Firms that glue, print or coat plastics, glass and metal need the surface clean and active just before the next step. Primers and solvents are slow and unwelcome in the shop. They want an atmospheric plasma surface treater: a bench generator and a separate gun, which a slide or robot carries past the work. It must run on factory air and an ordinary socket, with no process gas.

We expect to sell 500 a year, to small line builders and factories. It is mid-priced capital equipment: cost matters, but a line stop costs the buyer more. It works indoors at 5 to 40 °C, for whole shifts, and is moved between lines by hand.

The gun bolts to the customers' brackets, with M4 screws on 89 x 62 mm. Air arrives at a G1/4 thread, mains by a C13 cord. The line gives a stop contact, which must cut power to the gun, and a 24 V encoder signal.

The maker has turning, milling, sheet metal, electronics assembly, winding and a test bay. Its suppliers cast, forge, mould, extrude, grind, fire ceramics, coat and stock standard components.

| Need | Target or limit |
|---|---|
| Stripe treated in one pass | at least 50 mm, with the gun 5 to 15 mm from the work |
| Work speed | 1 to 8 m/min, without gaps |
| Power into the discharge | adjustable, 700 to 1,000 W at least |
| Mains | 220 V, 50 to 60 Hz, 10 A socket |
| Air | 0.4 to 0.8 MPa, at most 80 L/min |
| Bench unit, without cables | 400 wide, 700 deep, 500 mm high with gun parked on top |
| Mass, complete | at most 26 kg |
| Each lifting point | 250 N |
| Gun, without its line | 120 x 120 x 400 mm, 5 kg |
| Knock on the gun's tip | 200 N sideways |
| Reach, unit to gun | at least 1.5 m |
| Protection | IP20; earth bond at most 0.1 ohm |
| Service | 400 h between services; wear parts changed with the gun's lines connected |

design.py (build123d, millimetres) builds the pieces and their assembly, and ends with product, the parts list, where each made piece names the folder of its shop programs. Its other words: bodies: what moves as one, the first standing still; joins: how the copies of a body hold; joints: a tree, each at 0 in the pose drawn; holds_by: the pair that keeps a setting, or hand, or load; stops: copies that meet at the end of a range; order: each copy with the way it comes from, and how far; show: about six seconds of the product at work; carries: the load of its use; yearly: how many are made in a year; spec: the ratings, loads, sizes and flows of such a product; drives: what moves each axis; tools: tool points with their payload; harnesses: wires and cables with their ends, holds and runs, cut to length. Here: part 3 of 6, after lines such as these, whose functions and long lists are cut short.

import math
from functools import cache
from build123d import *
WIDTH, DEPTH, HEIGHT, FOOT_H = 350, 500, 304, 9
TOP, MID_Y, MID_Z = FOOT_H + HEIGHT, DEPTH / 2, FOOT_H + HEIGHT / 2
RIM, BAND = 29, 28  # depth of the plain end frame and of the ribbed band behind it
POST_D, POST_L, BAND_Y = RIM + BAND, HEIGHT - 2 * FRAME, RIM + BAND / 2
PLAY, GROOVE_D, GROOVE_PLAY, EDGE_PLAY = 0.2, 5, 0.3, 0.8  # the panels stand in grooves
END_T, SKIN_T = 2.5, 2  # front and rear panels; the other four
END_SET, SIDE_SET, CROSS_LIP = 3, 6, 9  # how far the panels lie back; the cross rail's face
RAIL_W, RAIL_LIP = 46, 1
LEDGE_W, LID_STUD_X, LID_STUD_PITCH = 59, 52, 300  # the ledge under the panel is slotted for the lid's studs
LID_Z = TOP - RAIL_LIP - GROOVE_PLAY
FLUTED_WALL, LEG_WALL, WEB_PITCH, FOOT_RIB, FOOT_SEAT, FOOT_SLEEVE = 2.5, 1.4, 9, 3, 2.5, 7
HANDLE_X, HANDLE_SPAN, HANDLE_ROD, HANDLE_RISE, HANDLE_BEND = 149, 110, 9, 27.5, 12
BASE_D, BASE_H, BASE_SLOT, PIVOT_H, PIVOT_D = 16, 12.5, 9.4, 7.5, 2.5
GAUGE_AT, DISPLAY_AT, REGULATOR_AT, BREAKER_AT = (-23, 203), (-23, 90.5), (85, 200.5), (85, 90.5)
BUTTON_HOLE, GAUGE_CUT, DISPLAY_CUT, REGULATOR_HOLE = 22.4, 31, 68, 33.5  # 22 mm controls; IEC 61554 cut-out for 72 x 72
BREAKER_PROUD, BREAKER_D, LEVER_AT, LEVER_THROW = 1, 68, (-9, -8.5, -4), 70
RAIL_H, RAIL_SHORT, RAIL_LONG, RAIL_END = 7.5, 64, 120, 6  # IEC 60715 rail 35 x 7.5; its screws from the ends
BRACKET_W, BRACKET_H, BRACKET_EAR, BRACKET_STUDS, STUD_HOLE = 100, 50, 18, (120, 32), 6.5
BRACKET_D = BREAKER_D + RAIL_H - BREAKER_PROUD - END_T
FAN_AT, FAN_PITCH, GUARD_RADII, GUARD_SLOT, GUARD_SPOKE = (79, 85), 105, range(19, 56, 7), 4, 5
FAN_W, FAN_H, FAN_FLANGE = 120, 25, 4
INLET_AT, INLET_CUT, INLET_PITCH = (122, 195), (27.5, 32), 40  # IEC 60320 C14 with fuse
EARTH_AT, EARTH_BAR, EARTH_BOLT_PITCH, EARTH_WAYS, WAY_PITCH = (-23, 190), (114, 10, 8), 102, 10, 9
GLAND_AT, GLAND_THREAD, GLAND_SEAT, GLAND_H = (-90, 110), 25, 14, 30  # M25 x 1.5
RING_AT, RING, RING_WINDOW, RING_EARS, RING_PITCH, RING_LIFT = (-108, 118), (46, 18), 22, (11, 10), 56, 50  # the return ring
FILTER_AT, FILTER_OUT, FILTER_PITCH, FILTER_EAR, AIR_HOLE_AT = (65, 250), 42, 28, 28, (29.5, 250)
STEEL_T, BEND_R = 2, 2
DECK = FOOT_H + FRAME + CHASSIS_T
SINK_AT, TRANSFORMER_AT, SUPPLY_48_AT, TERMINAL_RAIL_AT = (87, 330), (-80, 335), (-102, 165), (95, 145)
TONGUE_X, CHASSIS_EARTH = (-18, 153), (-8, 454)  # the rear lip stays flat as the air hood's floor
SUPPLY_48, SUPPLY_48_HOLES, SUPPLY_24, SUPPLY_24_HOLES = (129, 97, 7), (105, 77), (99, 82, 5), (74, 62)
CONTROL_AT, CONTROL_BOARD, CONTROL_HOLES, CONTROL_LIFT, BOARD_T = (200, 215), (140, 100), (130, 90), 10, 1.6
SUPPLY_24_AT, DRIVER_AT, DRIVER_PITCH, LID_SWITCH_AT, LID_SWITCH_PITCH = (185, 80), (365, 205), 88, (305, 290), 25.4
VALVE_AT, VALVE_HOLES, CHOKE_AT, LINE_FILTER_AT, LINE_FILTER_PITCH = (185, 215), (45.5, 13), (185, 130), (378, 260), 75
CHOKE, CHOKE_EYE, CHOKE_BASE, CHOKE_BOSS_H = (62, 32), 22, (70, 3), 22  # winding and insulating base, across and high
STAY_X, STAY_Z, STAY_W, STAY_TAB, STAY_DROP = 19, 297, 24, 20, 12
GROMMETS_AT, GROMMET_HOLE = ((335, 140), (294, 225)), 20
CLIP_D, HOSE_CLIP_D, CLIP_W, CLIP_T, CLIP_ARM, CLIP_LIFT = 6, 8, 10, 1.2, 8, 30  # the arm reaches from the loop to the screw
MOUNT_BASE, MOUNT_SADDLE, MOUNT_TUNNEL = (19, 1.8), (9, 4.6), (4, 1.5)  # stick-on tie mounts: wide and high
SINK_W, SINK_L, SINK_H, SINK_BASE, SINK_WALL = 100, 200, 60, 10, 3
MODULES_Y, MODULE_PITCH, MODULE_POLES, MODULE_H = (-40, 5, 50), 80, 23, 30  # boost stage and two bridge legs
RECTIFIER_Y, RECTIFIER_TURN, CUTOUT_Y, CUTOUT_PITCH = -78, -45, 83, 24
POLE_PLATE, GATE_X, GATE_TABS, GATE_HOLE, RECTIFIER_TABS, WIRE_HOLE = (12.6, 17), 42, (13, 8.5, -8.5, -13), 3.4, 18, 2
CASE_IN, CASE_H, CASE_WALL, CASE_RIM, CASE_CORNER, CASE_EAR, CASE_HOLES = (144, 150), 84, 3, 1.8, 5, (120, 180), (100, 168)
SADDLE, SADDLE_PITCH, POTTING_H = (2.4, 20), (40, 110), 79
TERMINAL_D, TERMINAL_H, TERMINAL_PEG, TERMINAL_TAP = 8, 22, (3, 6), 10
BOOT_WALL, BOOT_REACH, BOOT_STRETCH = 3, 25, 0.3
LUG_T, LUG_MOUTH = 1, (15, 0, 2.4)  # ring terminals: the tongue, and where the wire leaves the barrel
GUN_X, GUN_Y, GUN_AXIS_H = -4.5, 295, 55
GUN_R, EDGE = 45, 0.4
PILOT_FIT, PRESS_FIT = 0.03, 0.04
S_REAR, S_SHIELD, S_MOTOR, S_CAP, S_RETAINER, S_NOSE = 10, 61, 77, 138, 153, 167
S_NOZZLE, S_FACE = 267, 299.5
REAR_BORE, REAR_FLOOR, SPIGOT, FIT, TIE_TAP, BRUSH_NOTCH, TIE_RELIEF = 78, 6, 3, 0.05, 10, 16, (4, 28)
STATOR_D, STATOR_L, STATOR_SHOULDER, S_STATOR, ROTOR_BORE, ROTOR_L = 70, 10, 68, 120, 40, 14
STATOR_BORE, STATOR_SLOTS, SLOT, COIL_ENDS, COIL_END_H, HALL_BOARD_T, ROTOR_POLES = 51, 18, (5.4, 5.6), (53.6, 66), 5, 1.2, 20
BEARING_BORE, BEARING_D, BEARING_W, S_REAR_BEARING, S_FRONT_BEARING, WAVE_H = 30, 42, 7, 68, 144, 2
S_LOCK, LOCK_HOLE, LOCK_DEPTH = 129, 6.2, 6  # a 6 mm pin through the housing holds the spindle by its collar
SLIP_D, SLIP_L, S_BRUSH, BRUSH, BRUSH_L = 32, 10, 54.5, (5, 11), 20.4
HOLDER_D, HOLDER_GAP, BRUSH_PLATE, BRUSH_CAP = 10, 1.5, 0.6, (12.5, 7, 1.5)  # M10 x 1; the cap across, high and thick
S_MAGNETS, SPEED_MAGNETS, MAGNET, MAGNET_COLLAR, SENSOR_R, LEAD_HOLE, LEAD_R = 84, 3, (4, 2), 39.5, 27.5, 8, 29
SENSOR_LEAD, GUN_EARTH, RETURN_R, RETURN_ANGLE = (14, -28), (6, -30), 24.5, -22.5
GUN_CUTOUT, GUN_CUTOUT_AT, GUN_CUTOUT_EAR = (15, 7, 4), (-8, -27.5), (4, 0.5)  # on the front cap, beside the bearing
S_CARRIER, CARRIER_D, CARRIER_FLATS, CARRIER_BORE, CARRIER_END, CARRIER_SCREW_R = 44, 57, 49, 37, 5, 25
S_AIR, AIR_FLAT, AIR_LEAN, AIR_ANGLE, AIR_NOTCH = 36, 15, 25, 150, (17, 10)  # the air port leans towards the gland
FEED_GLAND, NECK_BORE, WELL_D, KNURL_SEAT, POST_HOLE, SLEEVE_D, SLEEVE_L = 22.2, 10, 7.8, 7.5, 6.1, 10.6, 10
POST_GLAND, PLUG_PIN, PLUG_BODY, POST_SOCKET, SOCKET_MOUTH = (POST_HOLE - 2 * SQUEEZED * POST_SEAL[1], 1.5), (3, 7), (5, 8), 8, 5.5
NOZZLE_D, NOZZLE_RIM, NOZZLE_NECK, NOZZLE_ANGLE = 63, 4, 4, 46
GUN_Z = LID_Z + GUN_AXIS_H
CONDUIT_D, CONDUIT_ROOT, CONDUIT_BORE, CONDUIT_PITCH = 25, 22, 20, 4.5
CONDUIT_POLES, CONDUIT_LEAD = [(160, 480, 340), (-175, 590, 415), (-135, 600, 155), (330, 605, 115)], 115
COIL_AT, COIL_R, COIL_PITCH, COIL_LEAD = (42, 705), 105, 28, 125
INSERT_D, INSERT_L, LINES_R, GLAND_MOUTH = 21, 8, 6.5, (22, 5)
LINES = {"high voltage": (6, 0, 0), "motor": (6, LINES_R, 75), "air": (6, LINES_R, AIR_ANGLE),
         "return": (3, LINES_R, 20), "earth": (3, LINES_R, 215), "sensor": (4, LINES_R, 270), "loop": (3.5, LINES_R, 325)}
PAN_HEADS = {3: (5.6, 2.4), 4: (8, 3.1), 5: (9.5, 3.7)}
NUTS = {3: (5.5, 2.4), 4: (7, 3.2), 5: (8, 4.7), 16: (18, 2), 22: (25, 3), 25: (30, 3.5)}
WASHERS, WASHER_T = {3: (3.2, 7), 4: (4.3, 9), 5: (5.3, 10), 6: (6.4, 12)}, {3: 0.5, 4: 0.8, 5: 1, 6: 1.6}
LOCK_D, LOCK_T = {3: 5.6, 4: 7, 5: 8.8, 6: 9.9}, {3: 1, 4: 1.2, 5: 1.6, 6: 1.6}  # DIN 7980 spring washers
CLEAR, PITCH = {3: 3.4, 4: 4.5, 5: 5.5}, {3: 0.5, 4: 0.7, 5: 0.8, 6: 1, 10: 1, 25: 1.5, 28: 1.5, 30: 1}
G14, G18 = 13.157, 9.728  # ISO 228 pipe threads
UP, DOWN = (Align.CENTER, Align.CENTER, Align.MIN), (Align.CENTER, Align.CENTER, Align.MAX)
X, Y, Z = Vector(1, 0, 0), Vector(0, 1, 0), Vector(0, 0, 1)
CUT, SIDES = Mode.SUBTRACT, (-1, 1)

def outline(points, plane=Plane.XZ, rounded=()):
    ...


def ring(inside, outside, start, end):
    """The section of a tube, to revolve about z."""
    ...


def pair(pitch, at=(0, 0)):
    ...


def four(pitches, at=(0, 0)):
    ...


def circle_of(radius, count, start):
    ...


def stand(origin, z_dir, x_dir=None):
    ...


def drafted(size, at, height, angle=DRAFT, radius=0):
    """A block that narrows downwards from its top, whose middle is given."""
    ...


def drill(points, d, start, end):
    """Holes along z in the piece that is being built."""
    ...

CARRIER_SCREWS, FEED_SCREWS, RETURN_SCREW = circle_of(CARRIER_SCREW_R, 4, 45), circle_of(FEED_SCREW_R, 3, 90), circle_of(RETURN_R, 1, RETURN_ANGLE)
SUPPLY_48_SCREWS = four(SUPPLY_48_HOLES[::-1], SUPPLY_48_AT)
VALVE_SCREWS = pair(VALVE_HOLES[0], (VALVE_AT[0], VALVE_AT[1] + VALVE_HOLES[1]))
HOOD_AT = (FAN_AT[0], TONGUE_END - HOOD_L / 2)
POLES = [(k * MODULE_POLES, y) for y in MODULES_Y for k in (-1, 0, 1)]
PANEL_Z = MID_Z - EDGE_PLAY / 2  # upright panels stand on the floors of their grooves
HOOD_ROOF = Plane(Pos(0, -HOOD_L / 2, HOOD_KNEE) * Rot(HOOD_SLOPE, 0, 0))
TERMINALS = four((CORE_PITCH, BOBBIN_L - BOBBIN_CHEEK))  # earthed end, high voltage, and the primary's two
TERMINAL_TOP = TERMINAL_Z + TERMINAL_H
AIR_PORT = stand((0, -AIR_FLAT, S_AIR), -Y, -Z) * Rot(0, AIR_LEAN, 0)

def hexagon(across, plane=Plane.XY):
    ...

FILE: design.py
@cache
def make_lock_washer(d):
    """Pressed flat; it stands twice as high when free."""
    with BuildPart() as washer:
        revolve(ring(LOCK_D[d] - 2 * LOCK_T[d], LOCK_D[d], 0, LOCK_T[d]), Axis.Z, 355)
    return washer.part


def make_flange_nut():
    with BuildPart() as nut:
        Cylinder(5, 0.8, align=UP)
        extrude(hexagon(NUTS[4][0]), 4.6)
        Hole(2)
    return nut.part


def make_foot_sleeve():
    """Takes the frame screw's force past the plastic."""
    with BuildPart() as sleeve:
        revolve(ring(CLEAR[5], FOOT_SLEEVE, -FOOT_SEAT, 0), Axis.Z, 350)
    return sleeve.part


def make_weld_stud():
    with BuildPart() as stud:
        revolve(outline([(0, 0), (2.75, 0), (2.75, 1), (1.75, 1), (1.75, 2), (2, 2), (2, 9.6), (1.6, 10), (0, 10)]), Axis.Z)
    return stud.part


@cache
def make_ring_lug():
    with BuildPart() as lug:
        Cylinder(4, LUG_T, align=UP)
        Box(8, 3.4, LUG_T, align=(Align.MIN, Align.CENTER, Align.MIN))
        with Locations(stand(LUG_MOUTH, X)):
            Cylinder(2.2, 8, align=DOWN)
        drill([(0, 0)], 4.3, 0, LUG_T)
    return lug.part


def make_standoff(d, length):
    with BuildPart() as standoff:
        extrude(hexagon(NUTS[d][0]), length)
        Cylinder(d / 2, 2 * d, align=DOWN)
        drill([(0, 0)], d, length - 2 * d, length)
    return standoff.part


def make_handle_pin():
    with BuildPart() as pin:
        revolve(ring(PIVOT_D - 1, PIVOT_D, -BASE_D / 2, BASE_D / 2), Axis.Z, 345)
    return pin.part


def make_o_ring(bore, cord):
    with BuildPart() as seal:
        Torus((bore + cord) / 2, cord / 2)
    return seal.part


def make_grommet():
    hole, bore, end = GROMMET_HOLE / 2, GROMMET_HOLE / 2 - 1.2, -STEEL_T - 6
    with BuildPart() as grommet:
        revolve(outline([(bore, end), (hole - 0.4, end), (hole + 0.5, -STEEL_T), (hole - FIT, -STEEL_T), (hole - FIT, 0), (hole + 2, 0),
                         (hole + 2, 1.5), (bore + 1, 1.5), (bore, 0.5)]), Axis.Z)
        with PolarLocations(0, 3, angular_range=180):  # slits free the barbs
            Box(2 * GROMMET_HOLE, 1, -end, align=DOWN, mode=CUT)
    return grommet.part


def make_tie_mount():
    """The wires run along y."""
    with BuildPart() as mount:
        for width, height in (MOUNT_BASE, MOUNT_SADDLE):
            with BuildSketch():
                RectangleRounded(width, width, 1.5)
            extrude(amount=height)
        with Locations((0, 0, MOUNT_BASE[1])):
            Box(MOUNT_BASE[0], *MOUNT_TUNNEL, align=UP, mode=CUT)
    return mount.part


def make_cable_clip(d):
    """About its screw; the cables run along y."""
    reach = d / 2 + CLIP_ARM
    with BuildPart() as clip:
        with BuildSketch(Plane.XZ), Locations((-reach, 0)):
            Rectangle(reach + CLIP_W / 2, 2 * CLIP_T + PLAY, align=Align.MIN)
            with Locations((0, d / 2 + CLIP_T)):
                Circle(d / 2 + CLIP_T)
                Circle(d / 2, mode=CUT)
            with Locations((CLIP_T, CLIP_T)):
                Rectangle(2 * reach, PLAY, align=Align.MIN, mode=CUT)
        extrude(amount=CLIP_W / 2, both=True)
        fillet(clip.edges().filter_by(Axis.Z).group_by(Axis.X)[-1], 4)
        Hole(CLEAR[4] / 2)
    return clip.part


# ======== Bought parts: front controls. The panel's face lies on z = 0
def control_barrel():
    """The body that the 22 mm metal controls share."""
    with BuildPart() as body:
        revolve(outline([(0, -30), (10, -30), (10, -16), (11, -16), (11, 0), (12.5, 0), (12.5, 0.6), (10.3, 2.2), (0, 2.2)]), Axis.Z)
        with Locations((0, 0, -30)), PolarLocations(5.5, 4):
            Box(0.5, 2.8, 7, align=DOWN)
    return body.part


def make_run_switch():
    with BuildPart() as body:
        add(control_barrel())
        drill([(0, 0)], 19.4, -3.4, 3)
    return body.part


def make_run_button():
    with BuildPart() as button:
        with Locations((0, 0, -0.3)):
            Cylinder(9.6, 2.6, align=UP)
        revolve(ring(14.4, 15, 2, 3), Axis.Z, mode=CUT)  # inner edge of the light ring
    return button.part


def make_buzzer():
    with BuildPart() as buzzer:
        add(control_barrel())
        revolve(ring(14.5, 17, 0.7, 3), Axis.Z, mode=CUT)
        drill([(0, 0), *circle_of(2.4, 3, 70)], 1.5, 0, 3)
    return buzzer.part


def make_selector_switch():
    with BuildPart() as body:
        add(control_barrel())
        drill([(0, 0)], 18.4, -3, 3)
    return body.part


def make_selector_knob():
    with BuildPart() as knob:
        with Locations((0, 0, -3)):
            Cylinder(9.1, 10, align=UP)
        chamfer(knob.edges().group_by(Axis.Z)[-1], 0.5)
        for s in SIDES:  # what is left is the grip bar
            extrude(outline([(s * 2.4, 7), (s * 2.8, 3.6), (s * 3.6, 3), (s * 10, 3), (s * 10, 7)]), 10, both=True, mode=CUT)
    return knob.part


GAUGE_W, GAUGE_FACE, GAUGE_SCREEN, GAUGE_SCREEN_AT = 34.5, 6, (25.5, 19.5), (0, 2.3)
GAUGE_NOTCH, GAUGE_COVER_H, GAUGE_COVER_T, GAUGE_TAB = (0.8, 7, 2.5), 2.2, 1, (6, 3.5)
GAUGE_KEYS = [(k * 9, -11.3) for k in (-1, 0, 1)]
DISPLAY_FACE, DISPLAY_SCREEN, DISPLAY_SCREEN_AT = 12, (50.5, 42), (0, 5.5)
DISPLAY_BLEND, SCREEN_SUNK = 1, 0.8
KEYPAD_AT, KEY_PITCH, KEY_GAP = (0, -26), 14, 0.5


def make_pressure_switch():
    with BuildPart() as switch:
        with BuildSketch():
            RectangleRounded(GAUGE_W, GAUGE_W, 1.5)
        extrude(amount=GAUGE_FACE)
        chamfer(switch.edges().group_by(Axis.Z)[-1], 0.5)
        with BuildSketch(Plane.XY.offset(GAUGE_FACE)):  # joint with the panel adapter, and the notches for its cover
            RectangleRounded(31, 31, 1.5)
            RectangleRounded(30, 30, 1, mode=CUT)
            with PolarLocations(GAUGE_W / 2, 4):
                Rectangle(2 * GAUGE_NOTCH[0], GAUGE_NOTCH[1])
        extrude(amount=-GAUGE_NOTCH[2], mode=CUT)
        with Locations((*GAUGE_SCREEN_AT, GAUGE_FACE)):
            Box(*GAUGE_SCREEN, 1, align=DOWN, mode=CUT)
        Box(GAUGE_CUT - 0.4, GAUGE_CUT - 0.4, 22, align=DOWN)
        extrude(hexagon(14), -32)
        drill([(0, 0)], G18, -32, -24)
    return switch.part


def make_pressure_cover():
    """The switch's clear front cover. It clips into the four notches, and is pulled off by its tab."""
    (thick, wide, deep), hollow = GAUGE_NOTCH, GAUGE_W - 2 * GAUGE_COVER_T
    with BuildPart() as cover:
        with BuildSketch():
            RectangleRounded(GAUGE_W, GAUGE_W, 1.5)
        extrude(amount=GAUGE_COVER_H)
        fillet(cover.edges().group_by(Axis.Z)[-1], 0.8)
        Box(hollow, hollow, GAUGE_COVER_H - GAUGE_COVER_T, align=UP, mode=CUT)
        with PolarLocations((GAUGE_W - thick) / 2, 4):
            Box(thick, wide - 2 * PLAY, deep - PLAY, align=DOWN)
        with BuildSketch() as tab:
            with Locations((0, -(GAUGE_W + GAUGE_TAB[1]) / 2)):
                Rectangle(*GAUGE_TAB)
            fillet(tab.vertices().group_by(Axis.Y)[0], 2)
        extrude(amount=GAUGE_COVER_T)
    return cover.part


def make_pressure_key():
    with BuildPart() as key:
        with BuildSketch():
            RectangleRounded(7, 4.4, 1.4)
        extrude(amount=0.8)
    return key.part


def make_screen(size):
    with BuildPart() as screen:
        Box(*size, 1, align=DOWN)
    return screen.part


def make_panel_clip(cut):
    """A frame that is pushed along an instrument's case against the panel's back."""
    with BuildPart() as clip:
        with BuildSketch():
            RectangleRounded(cut + 6, cut + 6, 2)
            Rectangle(cut - 0.4, cut - 0.4, mode=CUT)
        extrude(amount=-10)
    return clip.part


def key_outlines(gap=0):
    with BuildSketch() as leaf:
        Rectangle(12.6 + 2 * gap, 6.6 + 2 * gap)
        fillet([v for v in leaf.vertices() if v.X * v.Y < 0], 4 + gap)
    with BuildSketch() as keys, GridLocations(KEY_PITCH, 0, 4, 1):
        add(leaf.sketch)
    return keys.sketch


def make_display():
    with BuildPart() as display:
        with BuildSketch():
            RectangleRounded(72, 72, 2)
        extrude(amount=DISPLAY_FACE, taper=2)
        for s in SIDES:  # the face falls away at both sides
            extrude(outline([(s * 29, DISPLAY_FACE), (s * 37, DISPLAY_FACE), (s * 37, DISPLAY_FACE - 1.6)]), 37, both=True, mode=CUT)
        fillet([edge for edge in display.edges() if edge.center().Z > DISPLAY_FACE - 2 and math.hypot(edge.center().X, edge.center().Y) > DISPLAY_CUT / 2], DISPLAY_BLEND)
        add(drafted([v + 2 * SCREEN_SUNK for v in DISPLAY_SCREEN], (*DISPLAY_SCREEN_AT, DISPLAY_FACE), SCREEN_SUNK, 45), mode=CUT)
        with Locations((*DISPLAY_SCREEN_AT, DISPLAY_FACE - SCREEN_SUNK)):
            Box(*DISPLAY_SCREEN, 1, align=DOWN, mode=CUT)
        with Locations((*KEYPAD_AT, DISPLAY_FACE)):
            add(make_display_keypad(), mode=CUT)
        extrude(Pos(*KEYPAD_AT, DISPLAY_FACE) * key_outlines(KEY_GAP), -1, mode=CUT)
        Box(DISPLAY_CUT - 0.4, DISPLAY_CUT - 0.4, 62, align=DOWN)
        with Locations((0, 0, -62)), GridLocations(8, 48, 7, 2):  # terminals
            Box(6.5, 10, 8, align=DOWN)
    return display.part


def make_display_keypad():
    """Four keys on one mat behind the face."""
    with BuildPart() as keypad:
        extrude(key_outlines(), 1.2, both=True)
        chamfer(keypad.edges().group_by(Axis.Z)[-1], 0.5)
        with Locations((0, 0, -1.2)):
            Box(4 * KEY_PITCH, 9, 1, align=DOWN)
    return keypad.part


REGULATOR_PORT_Z, BONNET_H, KNOB_L = -36, 14, 30.5
REGULATOR_IN, REGULATOR_OUT, REGULATOR_TAP = (stand(way * 20 + Z * REGULATOR_PORT_Z, way, -Z) for way in (X, -X, Y))


def make_regulator():
    with BuildPart() as body:
        revolve(outline([(0, -22), (19, -22), (19, -END_T), (16.5, -END_T), (16.5, BONNET_H - 2), (15.5, BONNET_H), (9, BONNET_H), (9, 32), (0, 32)]), Axis.Z)
        with BuildSketch(Plane.XY.offset(REGULATOR_PORT_Z)):
            RectangleRounded(40, 40, 5)
        extrude(amount=16, both=True)
        with Locations(REGULATOR_IN, REGULATOR_OUT):
            Cylinder(G14 / 2, 9, align=DOWN, mode=CUT)
            Cylinder(3, 20, align=DOWN, mode=CUT)
        with Locations(REGULATOR_TAP):
            Cylinder(G18 / 2, 8, align=DOWN, mode=CUT)
            Cylinder(1.5, 20, align=DOWN, mode=CUT)
    return body.part


def make_regulator_nut():
    with BuildPart() as nut:
        Cylinder(20, 6, align=UP)
        chamfer(nut.edges().group_by(Axis.Z)[-1], 0.6)
        with PolarLocations(20, 12, 15):
            Box(1.8, 4, 6, align=UP, mode=CUT)
        Hole(16.5)
    return nut.part


def make_regulator_knob():
    with BuildPart() as knob:
        Cone(14.5, 13.3, KNOB_L, align=UP)
        fillet(knob.edges().group_by(Axis.Z)[-1], 1.5)
        with Locations((0, 0, 2)), PolarLocations(15.7, 14):
            Cylinder(2, 20, rotation=(0, -1, 0), align=UP, mode=CUT)
        for inside, outside in ((19.5, 21.5), (9, 11), (0, 4)):
            revolve(ring(inside, outside, KNOB_L - 0.5, KNOB_L), Axis.Z, mode=CUT)
        drill([(0, 0)], 18.2, 0, 19)
    return knob.part


ENTRY_W, ENTRY_DEPTH = 4.2, 5  # the least mouth that takes a ferrule's collar


def rail_device(width, height, depth, nose, shoulder, poles):
    """A case for the 35 mm rail, whose face lies on z = 0 and which runs along x."""
    with BuildPart() as case:
        Box(width, height, shoulder, align=UP)
        Box(width, nose, depth, align=UP)
        Box(width, height, 5.5, align=DOWN)
        Box(width, 32, 5.5, align=DOWN, mode=CUT)
        Box(width, 35.2, 1.2, align=DOWN, mode=CUT)
        mouth = min(width / poles / 2, 9)
        with Locations((0, 0, shoulder / 2)), GridLocations(width / poles, height, poles, 2):
            Box(max(mouth, ENTRY_W), 2 * ENTRY_DEPTH, 8, mode=CUT)
        with Locations((0, 0, shoulder)), GridLocations(width / poles, (height + nose) / 2, poles, 2):
            Cylinder(0.4 * mouth, 6, mode=CUT)
    return case.part


CONTACTOR, TERMINAL, END_STOP = (45, 58, 73, 34.8, 51, 5), (5.2, 47.7, 42, 33.4, 31.5, 1), (6, 44, 28, 24, 20, 1)


def make_terminal_bar():
    with BuildPart() as bar, Locations((0, 0, TERMINAL[4] / 2)):
        Box(TERMINAL[0] / 2, TERMINAL[1] - 10, 4)
        with GridLocations(0, TERMINAL[1] - 18, 1, 2):  # clamp cages
            Box(TERMINAL[0] / 2, 5, 8)
    return bar.part


def make_terminal_jumper():
    """From the terminal at the origin to the next."""
    with BuildPart() as jumper, Locations((TERMINAL[0] / 2, 0, TERMINAL[4] / 2 + 2)):
        with Locations(*pair(TERMINAL[0])):
            Box(2, 1, 15, align=UP)
        with Locations((0, 0, 15)):
            Box(TERMINAL[0] + 2, 1, 4, align=UP)
    return jumper.part


def make_rail_terminal():
    with BuildPart() as terminal:
        add(rail_device(*TERMINAL))
        add(make_terminal_bar(), mode=CUT)
        with Locations((0, 0, TERMINAL[2])):  # the shaft grips a jumper's pin
            Box(1.96, 1, TERMINAL[2] - TERMINAL[4] / 2, align=DOWN, mode=CUT)
            Box(TERMINAL[0], 1.5, 10, align=DOWN, mode=CUT)
    return terminal.part


BREAKER_KEYS = (((5.5, 15), (5.5, 6, 2.5)), ((2.5, 7.5), (5, 5.5, 0.6)))  # test and reset: place and size


def make_breaker():
    """About the middle of its face."""
    with BuildPart() as breaker:
        with Locations((0, 0, -BREAKER_D)):
            add(rail_device(35.6, 85, BREAKER_D, 45, 44, 2))
        with Locations(stand(LEVER_AT, X)):
            Cylinder(7.5, 15)
            Cylinder(7.6, 9.8, mode=CUT)
        with Locations((-8, 8.5, 0)):  # contact flag
            Box(3, 1.8, 1, mode=CUT)
    return breaker.part


def make_breaker_lever():
    with BuildPart() as lever:
        Cylinder(7.5, 9.6, rotation=(0, 90, 0))
        Box(9.6, 4, 9, align=UP)
        with BuildSketch(Plane.YZ), Locations((0, 12)):
            RectangleRounded(4.4, 8, 1)
        extrude(amount=6.5, both=True)
    return lever.part


def make_breaker_key(size):
    with BuildPart() as key:
        with BuildSketch():
            RectangleRounded(size[0], size[1], 1)
        extrude(amount=size[2])
    return key.part


def make_rail(length):
    """IEC 60715 top-hat rail; its back lies on z = 0."""
    half = [(13.5, 0), (13.5, RAIL_H - 1), (17.5, RAIL_H - 1), (17.5, RAIL_H), (12.5, RAIL_H), (12.5, 1)]
    with BuildPart() as rail:
        extrude(outline(half + [(-y, z) for y, z in reversed(half)], Plane.YZ), length / 2, both=True)
        drill(pair(length - 2 * RAIL_END), CLEAR[4], 0, 1)
    return rail.part


# ======== Bought parts: rear panel and chassis
def make_fan_frame():
    with BuildPart() as frame:
        with BuildSketch(Plane.XY, Plane.XY.offset(FAN_H - FAN_FLANGE)):
            RectangleRounded(FAN_W, FAN_W, 6.3)
        extrude(amount=FAN_FLANGE)
        Cylinder(59.8, FAN_H, align=UP)
        Cylinder(57.8, FAN_H, align=UP, mode=CUT)
        Cylinder(21, 3.4, align=UP)
        Cylinder(4, 18, align=UP)  # bearing tube
        with PolarLocations(0, 2, angular_range=180):
            Box(117, 4.4, 3.4, align=UP)
        drill(four((FAN_PITCH, FAN_PITCH)), 4.3, 0, FAN_H)
    return frame.part


def make_earth_bar():
    """The leads go in from both sides, each under a screw of its own."""
    with BuildPart() as bar:
        Box(*EARTH_BAR, align=UP)
        with GridLocations(WAY_PITCH, 0, EARTH_WAYS, 1):
            Cylinder(3, EARTH_BAR[2] + 3, align=UP)
            with Locations((0, 0, EARTH_BAR[2] + 3)):
                Box(1, 6, 2, mode=CUT)
            with Locations(stand((0, 0, EARTH_BAR[2] / 2), Y)):
                Cylinder(2, EARTH_BAR[1], mode=CUT)
        drill(pair(EARTH_BOLT_PITCH), CLEAR[5], 0, EARTH_BAR[2])
    return bar.part


def make_fan_rotor():
    with BuildPart() as blade:
        for radius, lean in ((20, 48), (58, 28)):
            c, s = math.cos(math.radians(lean)), math.sin(math.radians(lean))
            with BuildSketch(Plane((radius, 0, 14), (0, c, s), (1, 0, 0))):
                with BuildLine():
                    ThreePointArc((-9 / s, 0), (0, 1.3 / s + 1.3), (9 / s, 0))
                    ThreePointArc((9 / s, 0), (0, 1.3 / s), (-9 / s, 0))
                make_face()
        loft()
        Cylinder(56.3, 25, align=UP, mode=Mode.INTERSECT)
    with BuildPart() as rotor:
        with Locations((0, 0, 3.8)):
            Cylinder(21, 20.7, align=UP)
        fillet(rotor.edges().group_by(Axis.Z)[-1], 1.7)
        with PolarLocations(0, 7, 25):
            add(blade.part)
        drill([(0, 0)], 8.1, 0, 18)
    return rotor.part


def make_mains_inlet():
    pins = [(-7, 3), (7, 3), (0, 7)]
    with BuildPart() as inlet:
        with BuildSketch():
            RectangleRounded(31, 36, 2)
            SlotOverall(50, 12)
        extrude(amount=3)
        with BuildSketch():
            RectangleRounded(INLET_CUT[0] - 0.4, INLET_CUT[1] - 0.4, 2.3)
        extrude(amount=-24)
        extrude(outline([(-12.3, -3.3), (12.3, -3.3), (12.3, 8.3), (7.3, 13.3), (-7.3, 13.3), (-12.3, 8.3)], Plane.XY), 13.5, both=True, mode=CUT)
        with Locations(*[(x, y, -13.5) for x, y in pins]):
            Box(2, 4, 15, align=UP)
            Box(0.8, 4.8, 18.5, align=DOWN)
        with Locations((0, -10.2, 3)):  # fuse drawer
            Box(24, 8, 1, mode=CUT)
        drill(pair(INLET_PITCH), CLEAR[3], 0, 3)
    return inlet.part


SOCKET_PINS = [(0, 0), *circle_of(3.8, 5, 126)]


def make_signal_socket():
    """The panel's back lies on z = 0."""
    with BuildPart() as socket:
        revolve(outline([(0, -7.5), (8, -7.5), (8, -2.5), (9.5, -2.5), (9.5, 0), (8, 0), (8, 11.5), (6.6, 11.5), (6.6, 1), (0, 1)]), Axis.Z)
        with Locations(*[(x, y, -12) for x, y in SOCKET_PINS]):
            Cylinder(0.5, 21.5, align=UP)
    return socket.part


def make_remote_plug():
    """On its socket's origin. The stop loop stays open until the line's stop contact and the extraction's flow switch are wired in series to pins 1 and 2."""
    with BuildPart() as plug:
        revolve(outline([(0, 1), (6.5, 1), (6.5, 11.5), (8, 11.5), (8, 6), (9.3, 6), (9.3, 14), (7.5, 14), (7.5, 28), (4.5, 34), (4.5, 37), (0, 37)]), Axis.Z)
        drill(SOCKET_PINS, 1, 1, 10)
    return plug.part


FILTER_IN, FILTER_OUTLET = (stand((s * 20, 0, FILTER_OUT), X * s, -Z) for s in SIDES)


def make_air_filter():
    """With its bracket, which lies on z = 0; the bowl hangs towards -y."""
    with BuildPart() as body:
        with Locations((0, 0, FILTER_OUT)):
            Box(40, 30, 40)
        fillet(body.edges().filter_by(Axis.Y), 5)
        extrude(outline([(15, 0), (FILTER_EAR + 7, 0), (FILTER_EAR + 7, 2), (17, 2), (17, FILTER_OUT + 10), (15, FILTER_OUT + 10)], Plane.YZ), 20, both=True)
        with Locations(stand((0, -15, FILTER_OUT), -Y)):
            Cylinder(17, 48, align=UP)
            Cylinder(4, 70, align=UP)  # drain
            with Locations((0, 0, 48)):
                Cone(17, 8, 10, align=UP)
        with Locations(FILTER_IN, FILTER_OUTLET):
            Cylinder(G14 / 2, 9, align=DOWN, mode=CUT)
            Cylinder(3, 20, align=DOWN, mode=CUT)
        drill(pair(FILTER_PITCH, (0, FILTER_EAR)), CLEAR[4], 0, 2)
    return body.part


VALVE_IN, VALVE_OUT = stand((-9.75, -17.5, 11), -Y, X), stand((0, 17.5, 11), Y, -X)


def make_air_valve():
    with BuildPart() as valve:
        Box(54.5, 35, 22, align=UP)
        with Locations((4.5, 0, 11)):
            Box(73.5, 34, 21.4)
        with Locations(stand((9.75, -17.5, 11), -Y)):  # silencer in the exhaust
            Cylinder(6, 6, align=UP)
        with Locations(VALVE_IN, VALVE_OUT):
            Cylinder(G14 / 2, 10, align=DOWN, mode=CUT)
        drill(pair(VALVE_HOLES[0], (0, VALVE_HOLES[1])), 4.3, 0, 22)
    return valve.part


def make_valve_coil():
    with BuildPart() as coil:
        with Locations((55.75, 2, 11)):
            Box(29, 29, 21.6)
        with Locations((56.25, 29.5, 11)):
            Box(28, 26, 20)
        with Locations(stand((70, 2, 11), X), stand((70, 31.5, 11), X)):  # coil nut and cable gland
            Cylinder(7.5, 8, align=UP)
    return coil.part


# Push-in fittings: thread, its length, hexagon, body, tube, bore, height of the tube's end or axis, reach of an elbow
FITTING_8, FITTING_6 = (G14, 7, 16, 13.8, 8, 6, 21), (G14, 7, 16, 11.8, 6, 4.5, 17)
ELBOW_8, ELBOW_6 = (G14, 7, 16, 15, 8, 5.6, 15.5, 23.5), (G18, 6, 13, 12.8, 6, 4.2, 14.5, 21)
BANJO_D, BANJO_BORE, BANJO_STUD, BARB_H, BARB_REACH = 8, 2.5, 4.5, 4, 11.5  # the gun's elbow


def tube_socket(body, tube, length):
    with BuildPart() as socket:
        revolve(outline([(0, 0), (body / 2, 0), (body / 2, length - 2.5), (tube / 2 + 1, length - 2.5), (tube / 2 + 1, length - 1.4),
                         (tube / 2 + 2, length - 1.4), (tube / 2 + 2, length), (0, length)]), Axis.Z)
    return socket.part


def make_fitting(thread, length, across, body, tube, bore, height):
    with BuildPart() as fitting:
        add(tube_socket(body, tube, height))
        extrude(hexagon(across), 5)
        Cylinder(thread / 2, length, align=DOWN)
        drill([(0, 0)], bore, -length, height)
        drill([(0, 0)], tube + 0.2, 2.5, height)
    return fitting.part


def make_bulkhead_union():
    """For 8 mm tube; the panel's face lies on z = 0."""
    with BuildPart() as union:
        add(tube_socket(14, 8, 8))
        extrude(hexagon(19), 5)
        add(tube_socket(16, 8, 28), rotation=(180, 0, 0))
        for d, start, end in ((6, -28, 8), (8.2, -9, 8), (8.2, -28, -11)):
            drill([(0, 0)], d, start, end)
    return union.part


def make_elbow(thread, length, across, body, tube, bore, height, reach):
    with BuildPart() as elbow:
        extrude(hexagon(across), 4.5)
        Cylinder(thread / 2, length, align=DOWN)
        Cylinder(min(across, body) / 2 - 0.5, height, align=UP)
        with Locations(stand((-body / 2, 0, height), X)):
            add(tube_socket(body, tube, reach + body / 2))
        drill([(0, 0)], bore, -length, height)
        with Locations(stand((-bore / 2 - 0.5, 0, height), X)):
            Cylinder(bore / 2 + 0.1, reach, align=UP, mode=CUT)
        with Locations(stand((bore, 0, height), X)):  # the tube goes in to a stop
            Cylinder(tube / 2 + 0.1, reach, align=UP, mode=CUT)
    return elbow.part


def make_barb_elbow():
    """A banjo on a hollow M5 stud, for 6 x 4 tube."""
    root = BANJO_D / 2
    with BuildPart() as elbow:
        Cylinder(root, 2 * BARB_H, align=UP)
        extrude(hexagon(6.8, Plane.XY.offset(2 * BARB_H)), 3)
        Cylinder(2.5, BANJO_STUD, align=DOWN)
        barb = [(0, 0), (0, 2), (root + 3, 2), (root + 3, 2.4), (BARB_REACH, 1.8), (BARB_REACH, 0)]
        revolve(outline([(x, BARB_H + r) for x, r in barb]), Axis((0, 0, BARB_H), X))
        drill([(0, 0)], BANJO_BORE + 0.3, -BANJO_STUD, BARB_H + BANJO_BORE)
        with Locations(stand((0, 0, BARB_H), X)):
            Cylinder(BANJO_BORE / 2, BARB_REACH, align=UP, mode=CUT)
    return elbow.part


def make_supply(size, holes):
    """Its terminals lie at +x."""
    length, width, ways = size
    with BuildPart() as supply:
        Box(length, width, 2.5, align=UP)
        with Locations((-8.5, 0, 0)):
            Box(length - 17, width, 30, align=UP)
            with Locations((0, 0, 30)), GridLocations(8, width / 2 - 4, (length - 25) // 8, 2):
                Box(3.5, width / 2 - 12, 2, mode=CUT)
        with Locations((length / 2 - 9.5, 0, 0)):  # a clear flap covers them
            Box(15, 9.5 * ways, 17, align=UP)
            with GridLocations(0, 9.5, 1, ways + 1):
                Box(15, 1.5, 25, align=UP)
            with GridLocations(0, 9.5, 1, ways):
                Cylinder(3.3, 19.5, align=UP)
        drill(four(holes), 3, 0, 2.5)
    return supply.part


# The driver's terminals from the front: supply, control, Hall sensors, phases, screen
DRIVER_WAYS, DRIVER_WAY = "DC+ DC- EN SV ALM COM H+ HU HV HW H- U V W FG".split(), 5.1


def make_motor_driver():
    with BuildPart() as driver:
        Box(DRIVER_PITCH + 10, 60, 3, align=UP)
        Box(DRIVER_PITCH - 12, 56, 26, align=UP)
        with Locations((0, -28, 8)), GridLocations(DRIVER_WAY, 0, len(DRIVER_WAYS), 1):  # plug-in terminals
            Box(4.6, 16, 12, align=UP)
        drill(pair(DRIVER_PITCH), CLEAR[4], 0, 3)
    return driver.part


def make_line_filter():
    with BuildPart() as can:
        Box(LINE_FILTER_PITCH - 12, 50, 30, align=UP)
        fillet(can.edges().filter_by(Axis.Z), 4)
        with BuildSketch():
            SlotCenterToCenter(LINE_FILTER_PITCH, 12)
        extrude(amount=1)
        drill(pair(LINE_FILTER_PITCH), CLEAR[4], 0, 1)
    return can.part


def make_line_filter_terminals():
    """The insulator and two tabs at one end of the can."""
    with BuildPart() as terminals, Locations(stand((LINE_FILTER_PITCH / 2 - 6, 0, 20), X, Y)):
        Box(38, 10, 1.5, align=UP)
        with Locations(*pair(28)):
            Box(0.8, 6.3, 10, align=UP)
    return terminals.part


def make_boost_choke():
    with BuildPart() as choke:
        revolve(ring(CHOKE_EYE, CHOKE[0], 0, CHOKE[1]), Axis.Z)
        fillet(choke.edges().filter_by(GeomType.CIRCLE), 7)
    return choke.part


def make_choke_base():
    """Insulates the live winding from partition and screw. Its boss takes the screw's force past the turns."""
    with BuildPart() as base:
        Cylinder(CHOKE_BASE[0] / 2, CHOKE_BASE[1], align=UP)
        Cylinder(CHOKE_EYE / 2, CHOKE_BOSS_H, align=UP)
        Hole(CLEAR[4] / 2)
    return base.part


def make_return_ring():
    """High-voltage cable and return lead both pass its window, so it chokes and reports only what would come back by the protective earth."""
    with BuildPart() as case:
        Cylinder(RING[0] / 2, RING[1], align=UP)
        with BuildSketch():
            SlotCenterToCenter(RING_PITCH, RING_EARS[0])
        extrude(amount=RING_EARS[1])
        Hole(RING_WINDOW / 2)
        fillet(case.edges(Select.LAST).filter_by(GeomType.CIRCLE), 2)
        drill(pair(RING_PITCH), 4, 0, RING_EARS[1])
    return case.part


LID_TABS = {"COM": (8, -21, 8.75), "NO": (-8, -21, 8.75)}  # 6.3 x 0.8


def make_lid_switch():
    """About the middle between its screws; the plunger points along y."""
    with BuildPart() as switch:
        with Locations((0, -6, 0)):
            Box(49, 22, 17.5, align=UP)
        with Locations(*LID_TABS.values()):
            Box(0.8, 8, 6.3)
        with Locations(stand((0, 5, 8.75), Y)):
            Cylinder(6, 9, align=UP)
            Cylinder(3.6, 9, align=UP, mode=CUT)
        drill(pair(LID_SWITCH_PITCH), 4.3, 0, 17.5)
    return switch.part


def make_lid_plunger():
    with BuildPart() as plunger:
        with Locations(stand((0, 5, 8.75), Y)):
            Cylinder(3.55, LID_Z - SKIN_T - LID_SWITCH_AT[1] - 5, align=UP)  # as the lid presses it
        fillet(plunger.edges().group_by(Axis.Y)[-1], 1.5)
    return plunger.part


def make_power_module():
    poles = [(k * MODULE_POLES, 0) for k in (-1, 0, 1)]
    with BuildPart() as module:
        Box(94, 34, 3, align=UP)
        Box(66, 33, MODULE_H - 1, align=UP)
        with Locations(*poles):
            Box(*POLE_PLATE, MODULE_H, align=UP)
        with Locations(*[(39, s * 11.5) for s in SIDES]):
            Box(14, 10, MODULE_H - 6, align=UP)
        with Locations(*[(GATE_X, y) for y in GATE_TABS]):  # gate and emitter tabs, soldered into the board
            Box(2.8, 0.5, MODULE_H + 2 * BOARD_T, align=UP)
        drill(poles, 5, MODULE_H - 11, MODULE_H)
        drill(pair(MODULE_PITCH), 6.4, 0, 3)
    return module.part


def make_rectifier():
    with BuildPart() as bridge:
        Box(28.6, 28.6, 11, align=UP)
        fillet(bridge.edges().filter_by(Axis.Z), 2)
        add(make_rectifier_terminals(), mode=CUT)
        drill([(0, 0)], 5.3, 0, 11)
    return bridge.part


def make_rectifier_terminals():
    """The resin in the case, with its four tabs. Plus stands across the others, and goes to the left."""
    plus, *others = four((RECTIFIER_TABS, RECTIFIER_TABS))
    with BuildPart() as terminals, Locations((0, 0, 3)):
        Box(26, 26, 7.5, align=UP)
        Cylinder(4.5, 8, align=UP, mode=CUT)
        with Locations(Pos(*plus) * Rot(0, 0, 90), *others):
            Box(6.3, 0.8, 19, align=UP)
    return terminals.part


def make_thermal_switch():
    with BuildPart() as switch:
        with BuildSketch():
            SlotCenterToCenter(CUTOUT_PITCH, 8)
            Circle(8.5)
        extrude(amount=0.7)
        Cylinder(7.5, 11, align=UP)
        with Locations(*pair(12)):
            Box(0.8, 6.3, 20, align=UP)
        drill(pair(CUTOUT_PITCH), CLEAR[3], 0, 1)
    return switch.part


def make_terminal_boot():
    """Covers the high-voltage post, its lug and screw; the cable leaves along y, on z = 0."""
    cable, skirt, head = LINES["high voltage"][0], TERMINAL_TOP + LUG_MOUTH[2] - POTTING_H, PAN_HEADS[4][1]
    with BuildPart() as boot:
        revolve(ring(0, TERMINAL_D + 2 * BOOT_WALL, -skirt, head + 2 * BOOT_WALL), Axis.Z)
        fillet(boot.edges().group_by(Axis.Z)[-1], BOOT_WALL)
        with Locations(stand((0, 0, 0), Y)):
            Cone(cable / 2 + BOOT_WALL - 0.5, cable / 2 + 1, BOOT_REACH, align=UP)
            Cylinder(cable / 2, BOOT_REACH, align=UP, mode=CUT)
        drill([(0, 0)], TERMINAL_D - BOOT_STRETCH, -skirt, head)
    return boot.part


# ======== Bought parts: gun and conduit
def stator_slots():
    with BuildSketch() as slots, PolarLocations(sum(COIL_ENDS) / 4, STATOR_SLOTS):
        RectangleRounded(*SLOT, 1.5)
    return slots.sketch


def make_motor_stator():
    with BuildPart() as stack:
        revolve(ring(STATOR_BORE, STATOR_D, -STATOR_L, 0), Axis.Z)
        extrude(stator_slots(), -STATOR_L, mode=CUT)
        with PolarLocations(STATOR_BORE / 2, STATOR_SLOTS):
            Box(SLOT[0], 1.2, STATOR_L, align=DOWN, mode=CUT)
    return stack.part


def make_motor_winding():
    """A coil round each tooth."""
    with BuildPart() as winding:
        revolve(ring(*COIL_ENDS, 0, COIL_END_H), Axis.Z)
        chamfer(winding.edges().group_by(Axis.Z)[-1], 1.5)
        with Locations((0, 0, COIL_END_H)), PolarLocations(sum(COIL_ENDS) / 4, STATOR_SLOTS):
            Box(8, 1, 1.5 * COIL_END_H, mode=CUT)
        mirror(about=Plane.XY.offset(-STATOR_L / 2))
        extrude(stator_slots(), -STATOR_L)
    return winding.part

def make_hall_carrier():
    """Half a ring on the rear coil ends, with the leads' pads; three sensors reach down beside the magnets."""
    with BuildPart() as carrier:
        revolve(ring(STATOR_BORE + 0.8, COIL_ENDS[1] - 2, -HALL_BOARD_T, 0), Axis.Z, 180)
        with Locations((0, 0, -HALL_BOARD_T / 2)), PolarLocations(STATOR_BORE / 2 + 0.65, 3, 90 - 240 / ROTOR_POLES, 720 / ROTOR_POLES):
            Box(1, 2.8, COIL_END_H, align=UP)
    return carrier.part


def make_motor_rotor():
    with BuildPart() as rotor:
        revolve(ring(ROTOR_BORE, 49.8, 0, ROTOR_L), Axis.Z)
        with PolarLocations(24.9, ROTOR_POLES):
            Box(5.4, 0.5, ROTOR_L, align=UP, mode=CUT)
    return rotor.part


def make_bearing_ring(inside, outside):
    with BuildPart() as race:
        revolve(ring(inside, outside, 0, BEARING_W), Axis.Z)
        chamfer(race.edges().filter_by(GeomType.CIRCLE), 0.3)
        with Locations((0, 0, BEARING_W / 2)):
            Torus((BEARING_BORE + BEARING_D) / 4, 1.53, mode=CUT)
    return race.part


def make_bearing_balls():
    pitch = (BEARING_BORE + BEARING_D) / 2
    with BuildPart() as balls:
        revolve(ring(pitch - 1, pitch + 1, 2.9, 5.3), Axis.Z)
        with Locations((0, 0, BEARING_W / 2)), PolarLocations(pitch / 2, 22, 8):
            Sphere(1.5)
    return balls.part


def make_wave_washer():
    swing = (WAVE_H - 0.5) / 2
    rims = [Edge.make_spline([(x, y, swing + swing * math.cos(3 * math.atan2(y, x))) for x, y in circle_of(d / 2, 36, 0)], periodic=True) for d in (35, 41.6)]
    with BuildPart() as washer:
        extrude(Face.make_surface_from_curves(*rims), amount=0.5, dir=Z)
    return washer.part


def make_brush():
    """The slip ring's surface lies on z = 0; its axis runs along y."""
    with BuildPart() as carbon:
        with Locations((0, 0, -0.2)):
            Box(BRUSH[0], BRUSH[0], BRUSH[1], align=UP)
        with Locations(stand((0, 0, -SLIP_D / 2), Y)):
            Cylinder(SLIP_D / 2, SLIP_L, mode=CUT)
    return carbon.part


def make_brush_spring():
    wire, start = 0.5, BRUSH[1] - 0.2
    rise = BRUSH_L - BRUSH_PLATE - start - wire
    with BuildPart() as spring:
        with BuildLine():
            coil = Helix(rise / 7, rise, 2, center=(0, 0, start + wire / 2))
        with BuildSketch(Plane(coil @ 0, z_dir=coil % 0)):
            Circle(wire / 2)
        sweep(is_frenet=True)
    return spring.part


def make_brush_lead():
    with BuildPart() as braid:
        revolve(ring(0, 1.2, BRUSH[1] - 0.2, BRUSH_L), Axis.Z)
        with BuildSketch(Plane.XY.offset(BRUSH_L)):  # contact plate under the cap
            RectangleRounded(6.5, 6.5, 1)
        extrude(amount=-BRUSH_PLATE)
    return braid.part


def make_speed_magnet():
    with BuildPart() as magnet:
        Cylinder(MAGNET[0] / 2, MAGNET[1], align=UP)
    return magnet.part


def make_speed_sensor():
    with BuildPart() as sensor:
        Box(12, 12, 7, align=UP)
        drill([(0, 0)], CLEAR[3], 0, 7)
    return sensor.part


def make_gun_cutout():
    """About its screw; the leads leave along x."""
    (length, width, _), (reach, thickness) = GUN_CUTOUT, GUN_CUTOUT_EAR
    with BuildPart() as cutout:
        with Locations((reach + length / 2, 0, 0)):
            Box(*GUN_CUTOUT, align=UP)
        fillet(cutout.edges().filter_by(Axis.X).group_by(Axis.Z)[-1], 1.5)
        with BuildSketch():
            SlotCenterPoint((reach / 2, 0), (reach, 0), width)
        extrude(amount=thickness)
        Hole(CLEAR[3] / 2)
    return cutout.part


def make_lock_plug():
    with BuildPart() as plug:
        Cylinder(LOCK_HOLE / 2 + 1.5, 1.5, align=UP)
        Cylinder(LOCK_HOLE / 2 + PLAY, 6, align=DOWN)
        chamfer(plug.edges().group_by(Axis.Z)[0] + plug.edges().group_by(Axis.Z)[-1], 0.8)
    return plug.part


def make_cable_plug():
    """Soldered to the cable's core before that goes into the well."""
    with BuildPart() as plug:
        Cylinder(PLUG_BODY[0] / 2, PLUG_BODY[1], align=DOWN)
        Cylinder((PLUG_PIN[0] + PRESS_FIT) / 2, PLUG_PIN[1], align=UP)
        chamfer(plug.edges().group_by(Axis.Z)[-1], EDGE)
    return plug.part


def make_cable_sleeve():
    with BuildPart() as sleeve:
        revolve(ring(LINES["high voltage"][0], SLEEVE_D, -SLEEVE_L, 0), Axis.Z)
    return sleeve.part


def make_conduit_gland():
    with BuildPart() as gland:
        Cylinder(16, GLAND_H, align=UP)
        chamfer(gland.edges().group_by(Axis.Z)[-1], 1.5)
        extrude(hexagon(33), 7)
        Cylinder(GLAND_THREAD / 2, REAR_FLOOR + 1, align=DOWN)
        drill([(0, 0)], CONDUIT_BORE, -REAR_FLOOR - 1, GLAND_SEAT)
        drill([(0, 0)], CONDUIT_D, GLAND_SEAT, GLAND_H)
        with Locations((0, 0, -REAR_FLOOR - 1)):
            Cone(GLAND_MOUTH[0] / 2, CONDUIT_BORE / 2, GLAND_MOUTH[1], align=UP, mode=CUT)
    return gland.part


def make_gland_insert():
    """Grips the lines where they leave the conduit."""
    with BuildPart() as insert:
        Cylinder(INSERT_D / 2, INSERT_L, align=UP)
        for d, radius, angle in LINES.values():
            drill(circle_of(radius, 1, -angle), d, 0, INSERT_L)
    return insert.part


@cache
def conduit_path():
    straight = GLAND_H + CONDUIT_PITCH
    start, end = Vector(GUN_X, GUN_Y + straight, GUN_Z), Vector(GLAND_AT[0], DEPTH - END_SET + straight, GLAND_AT[1])
    lands, turns, rises = (Vector(COIL_AT[0], COIL_AT[1] + y, CONDUIT_D / 2) for y in (COIL_R, -COIL_R, COIL_R + COIL_PITCH))
    with BuildLine() as path:
        Line(start - Y * (straight - GLAND_SEAT), start)
        Bezier(start, start + Y * CONDUIT_LEAD, *CONDUIT_POLES, lands + X * CONDUIT_LEAD, lands)
        TangentArc(lands, turns, tangent=-X)
        TangentArc(turns, rises, tangent=X)
        Bezier(rises, rises - X * COIL_LEAD, end + Y * CONDUIT_LEAD, end)
        Line(end, end - Y * (straight - GLAND_SEAT))
    return path.wire()


@cache
def conduit_plane(share):
    way = conduit_path() % share
    return Plane(conduit_path() @ share, x_dir=way.cross(Z), z_dir=way)


def make_conduit():
    waves = round(conduit_path().length / CONDUIT_PITCH)
    wave = ((0, CONDUIT_D), (0.5, CONDUIT_D), (0.62, CONDUIT_ROOT), (0.88, CONDUIT_ROOT))
    rows = [((k + along) / (waves + 0.5), d) for k in range(waves + 1) for along, d in wave][:-2]
    with BuildPart() as conduit:
        add(Solid.make_loft([Wire.make_circle(d / 2, conduit_plane(share)) for share, d in rows], ruled=True))
        add(Solid.make_loft([Wire.make_circle(CONDUIT_BORE / 2, conduit_plane(k / 192)) for k in range(193)], ruled=True), mode=CUT)  # its bore is smooth
    return conduit.part


# ======== Places. On each wall z points away from it and y upwards
FLIP, ON_LUG, ON_LOCKED_LUG = Rot(0, 180, 0), Pos(0, 0, LUG_T), Pos(0, 0, LUG_T + LOCK_T[4])


def front(at, out=0):
    return stand((at[0], END_SET - out, at[1]), -Y, X)


def rear(at, out=0):
    return stand((at[0], DEPTH - END_SET + out, at[1]), Y, -X)


def behind(wall, at, gap=0):
    return wall(at, -END_T - gap) * FLIP


def left(at, out=0):
    return stand((-out, *at), -X, -Y)


def right(at, out=0):
    return stand((STEEL_T + out, *at), X, Y)


def deck(at, out=0):
    return Pos(*at, DECK + out)


def sink(at, out=0):
    return deck(SINK_AT, SINK_H + out) * Pos(*at)


def gun(station, at=(0, 0)):
    return stand((GUN_X + at[0], GUN_Y - station, GUN_Z + at[1]), -Y, X)


def corner(side, y, level):
    """On one of the cabinet's four long edges, with x and z pointing inwards."""
    return stand((side * WIDTH / 2, y, MID_Z + level * HEIGHT / 2), Z * -level, X * -side)


def corners(y, level):
    return [corner(side, MID_Y + end * (MID_Y - y), level) for end in SIDES for side in SIDES]


POSTS = [stand((side * WIDTH / 2, MID_Y + end * MID_Y, MID_Z), Z * (side * end), X * -side) for end in SIDES for side in SIDES]
CROSS_RAILS = [stand((0, MID_Y + end * MID_Y, MID_Z + level * HEIGHT / 2), Z * -level, Y * -end) for level in SIDES for end in SIDES]
CAPS, FEET, COVERS = corners(RIM / 2, -1) + corners(RIM / 2, 1), corners(BAND_Y, -1), corners(BAND_Y, 1)
SIDE_PANELS = [stand((side * (WIDTH / 2 - SIDE_SET), MID_Y, PANEL_Z), X * side, Y * side) for side in SIDES]
FLOOR, LID = Pos(0, MID_Y, FOOT_H + RAIL_LIP) * FLIP, Pos(0, MID_Y, LID_Z)
LID_STUDS = [LID * Pos(*at, -SKIN_T) * FLIP for at in four((WIDTH - 2 * LID_STUD_X, LID_STUD_PITCH))]
HANDLE_BASES = [Pos(*at, TOP) for at in four((2 * HANDLE_X, HANDLE_SPAN), (0, MID_Y))]
PIVOTS = [(side * HANDLE_X, MID_Y, TOP + PIVOT_H) for side in SIDES]
# Earth studs of the floor, front, rear, left, right and top panels
EARTH_STUDS = [FLOOR * Pos(65, 205, -SKIN_T) * FLIP, behind(front, (140, 134)) * Rot(0, 0, -90), behind(rear, (-100, 190)) * Rot(0, 0, -90),
               *[stand((side * (WIDTH / 2 - SIDE_SET - SKIN_T), 378, 271), X * -side, Y) for side in SIDES], LID * Pos(90, 150, -SKIN_T) * Rot(0, 0, 90) * FLIP]
EARTH_LUGS = [*[stud * Pos(0, 0, WASHER_T[6]) for stud in EARTH_STUDS], deck(CHASSIS_EARTH) * Rot(0, 0, 90)]  # on a washer round the stud's flange
EARTH_BOLTS = pair(EARTH_BOLT_PITCH, EARTH_AT)
BRACKET_SEATS = [behind(front, at) for at in four(BRACKET_STUDS, BREAKER_AT)] + [behind(wall, (STAY_X, STAY_Z - STAY_DROP)) for wall in (front, rear)]
BREAKER, BREAKER_RAIL = front(BREAKER_AT, BREAKER_PROUD), front(BREAKER_AT, -END_T - BRACKET_D)
REGULATOR, VALVE, FILTER, TRANSFORMER = front(REGULATOR_AT), right(VALVE_AT), rear(FILTER_AT), deck(TRANSFORMER_AT)
GAUGE_PORT, SUPPLY_48_PLACE = front(GAUGE_AT, -32) * FLIP, deck(SUPPLY_48_AT, SKIN_T) * Rot(0, 0, -90)
SUPPLY_SEATS = [deck(at) * FLIP for at in SUPPLY_48_SCREWS] + [right(at) for at in four(SUPPLY_24_HOLES, SUPPLY_24_AT)]  # their screws may enter 2 mm only
SWITCH_SEATS, VALVE_SEATS, CHOKE_SEAT = [left(at, 17.5) for at in pair(LID_SWITCH_PITCH, LID_SWITCH_AT)], [right(at, 22) for at in VALVE_SCREWS], right(CHOKE_AT, CHOKE_BOSS_H)
BOOST_CHOKE, RECTIFIER, RETURN_RING = right(CHOKE_AT, CHOKE_BASE[1]), sink((0, RECTIFIER_Y)) * Rot(0, 0, RECTIFIER_TURN), behind(rear, RING_AT, RING_LIFT)
MOUNTING_SEATS, ON_WASHERS = [*SWITCH_SEATS, *VALVE_SEATS, CHOKE_SEAT], Pos(0, 0, WASHER_T[4] + LOCK_T[4])
POLE_SEATS, CASE_SEATS = [sink(at, MODULE_H + BOARD_T) for at in POLES], [deck(at, CASE_WALL) for at in four(CASE_HOLES, TRANSFORMER_AT)]
# One on each of the transformer's posts, and a second on the earthed one for the gun's return
TERMINAL_LUGS = [TRANSFORMER * Pos(*TERMINALS[k], TERMINAL_TOP + lift) * Rot(0, 0, turn) for k, lift, turn in ((0, LUG_T, -20), (1, 0, 90), (2, 0, 90), (3, 0, -90), (0, 0, 130))]
AIR_TURN = Rot(0, 0, AIR_ANGLE + 90)
GUN_ELBOW = gun(0) * AIR_TURN * AIR_PORT
# Each elbow is swivelled towards the far end of its tube
SUPPLY_ELBOWS = [FILTER * FILTER_OUTLET, VALVE * VALVE_IN, VALVE * VALVE_OUT * Rot(0, 0, 60), REGULATOR * REGULATOR_IN * Rot(0, 0, 30)]
GAUGE_ELBOWS = [REGULATOR * REGULATOR_TAP * Rot(0, 0, 80), GAUGE_PORT * Rot(0, 0, 150)]
RETURN_LUG, GUN_EARTH_LUG = gun(S_CARRIER, *RETURN_SCREW) * Rot(0, 0, RETURN_ANGLE - 90) * FLIP, gun(S_SHIELD, GUN_EARTH) * FLIP
BRUSHES = [gun(S_BRUSH) * stand((s * SLIP_D / 2, 0, 0), X * s, Y) for s in SIDES]
BEARINGS = [gun(S_FRONT_BEARING), gun(S_REAR_BEARING)]
NOZZLE, GUN_CUTOUT_SEAT = gun(S_NOZZLE) * Rot(0, 0, NOZZLE_ANGLE), gun(S_CAP - SPIGOT, GUN_CUTOUT_AT) * Rot(180, 0, 0)
FAN_SCREWS = four((FAN_PITCH, FAN_PITCH), FAN_AT)
WALLS = {"left": left, "right": right, "deck": deck, "front": lambda at: behind(front, at), "rear": lambda at: behind(rear, at),
         "hood": lambda at: deck(HOOD_AT) * HOOD_ROOF.location * Pos(*at)}
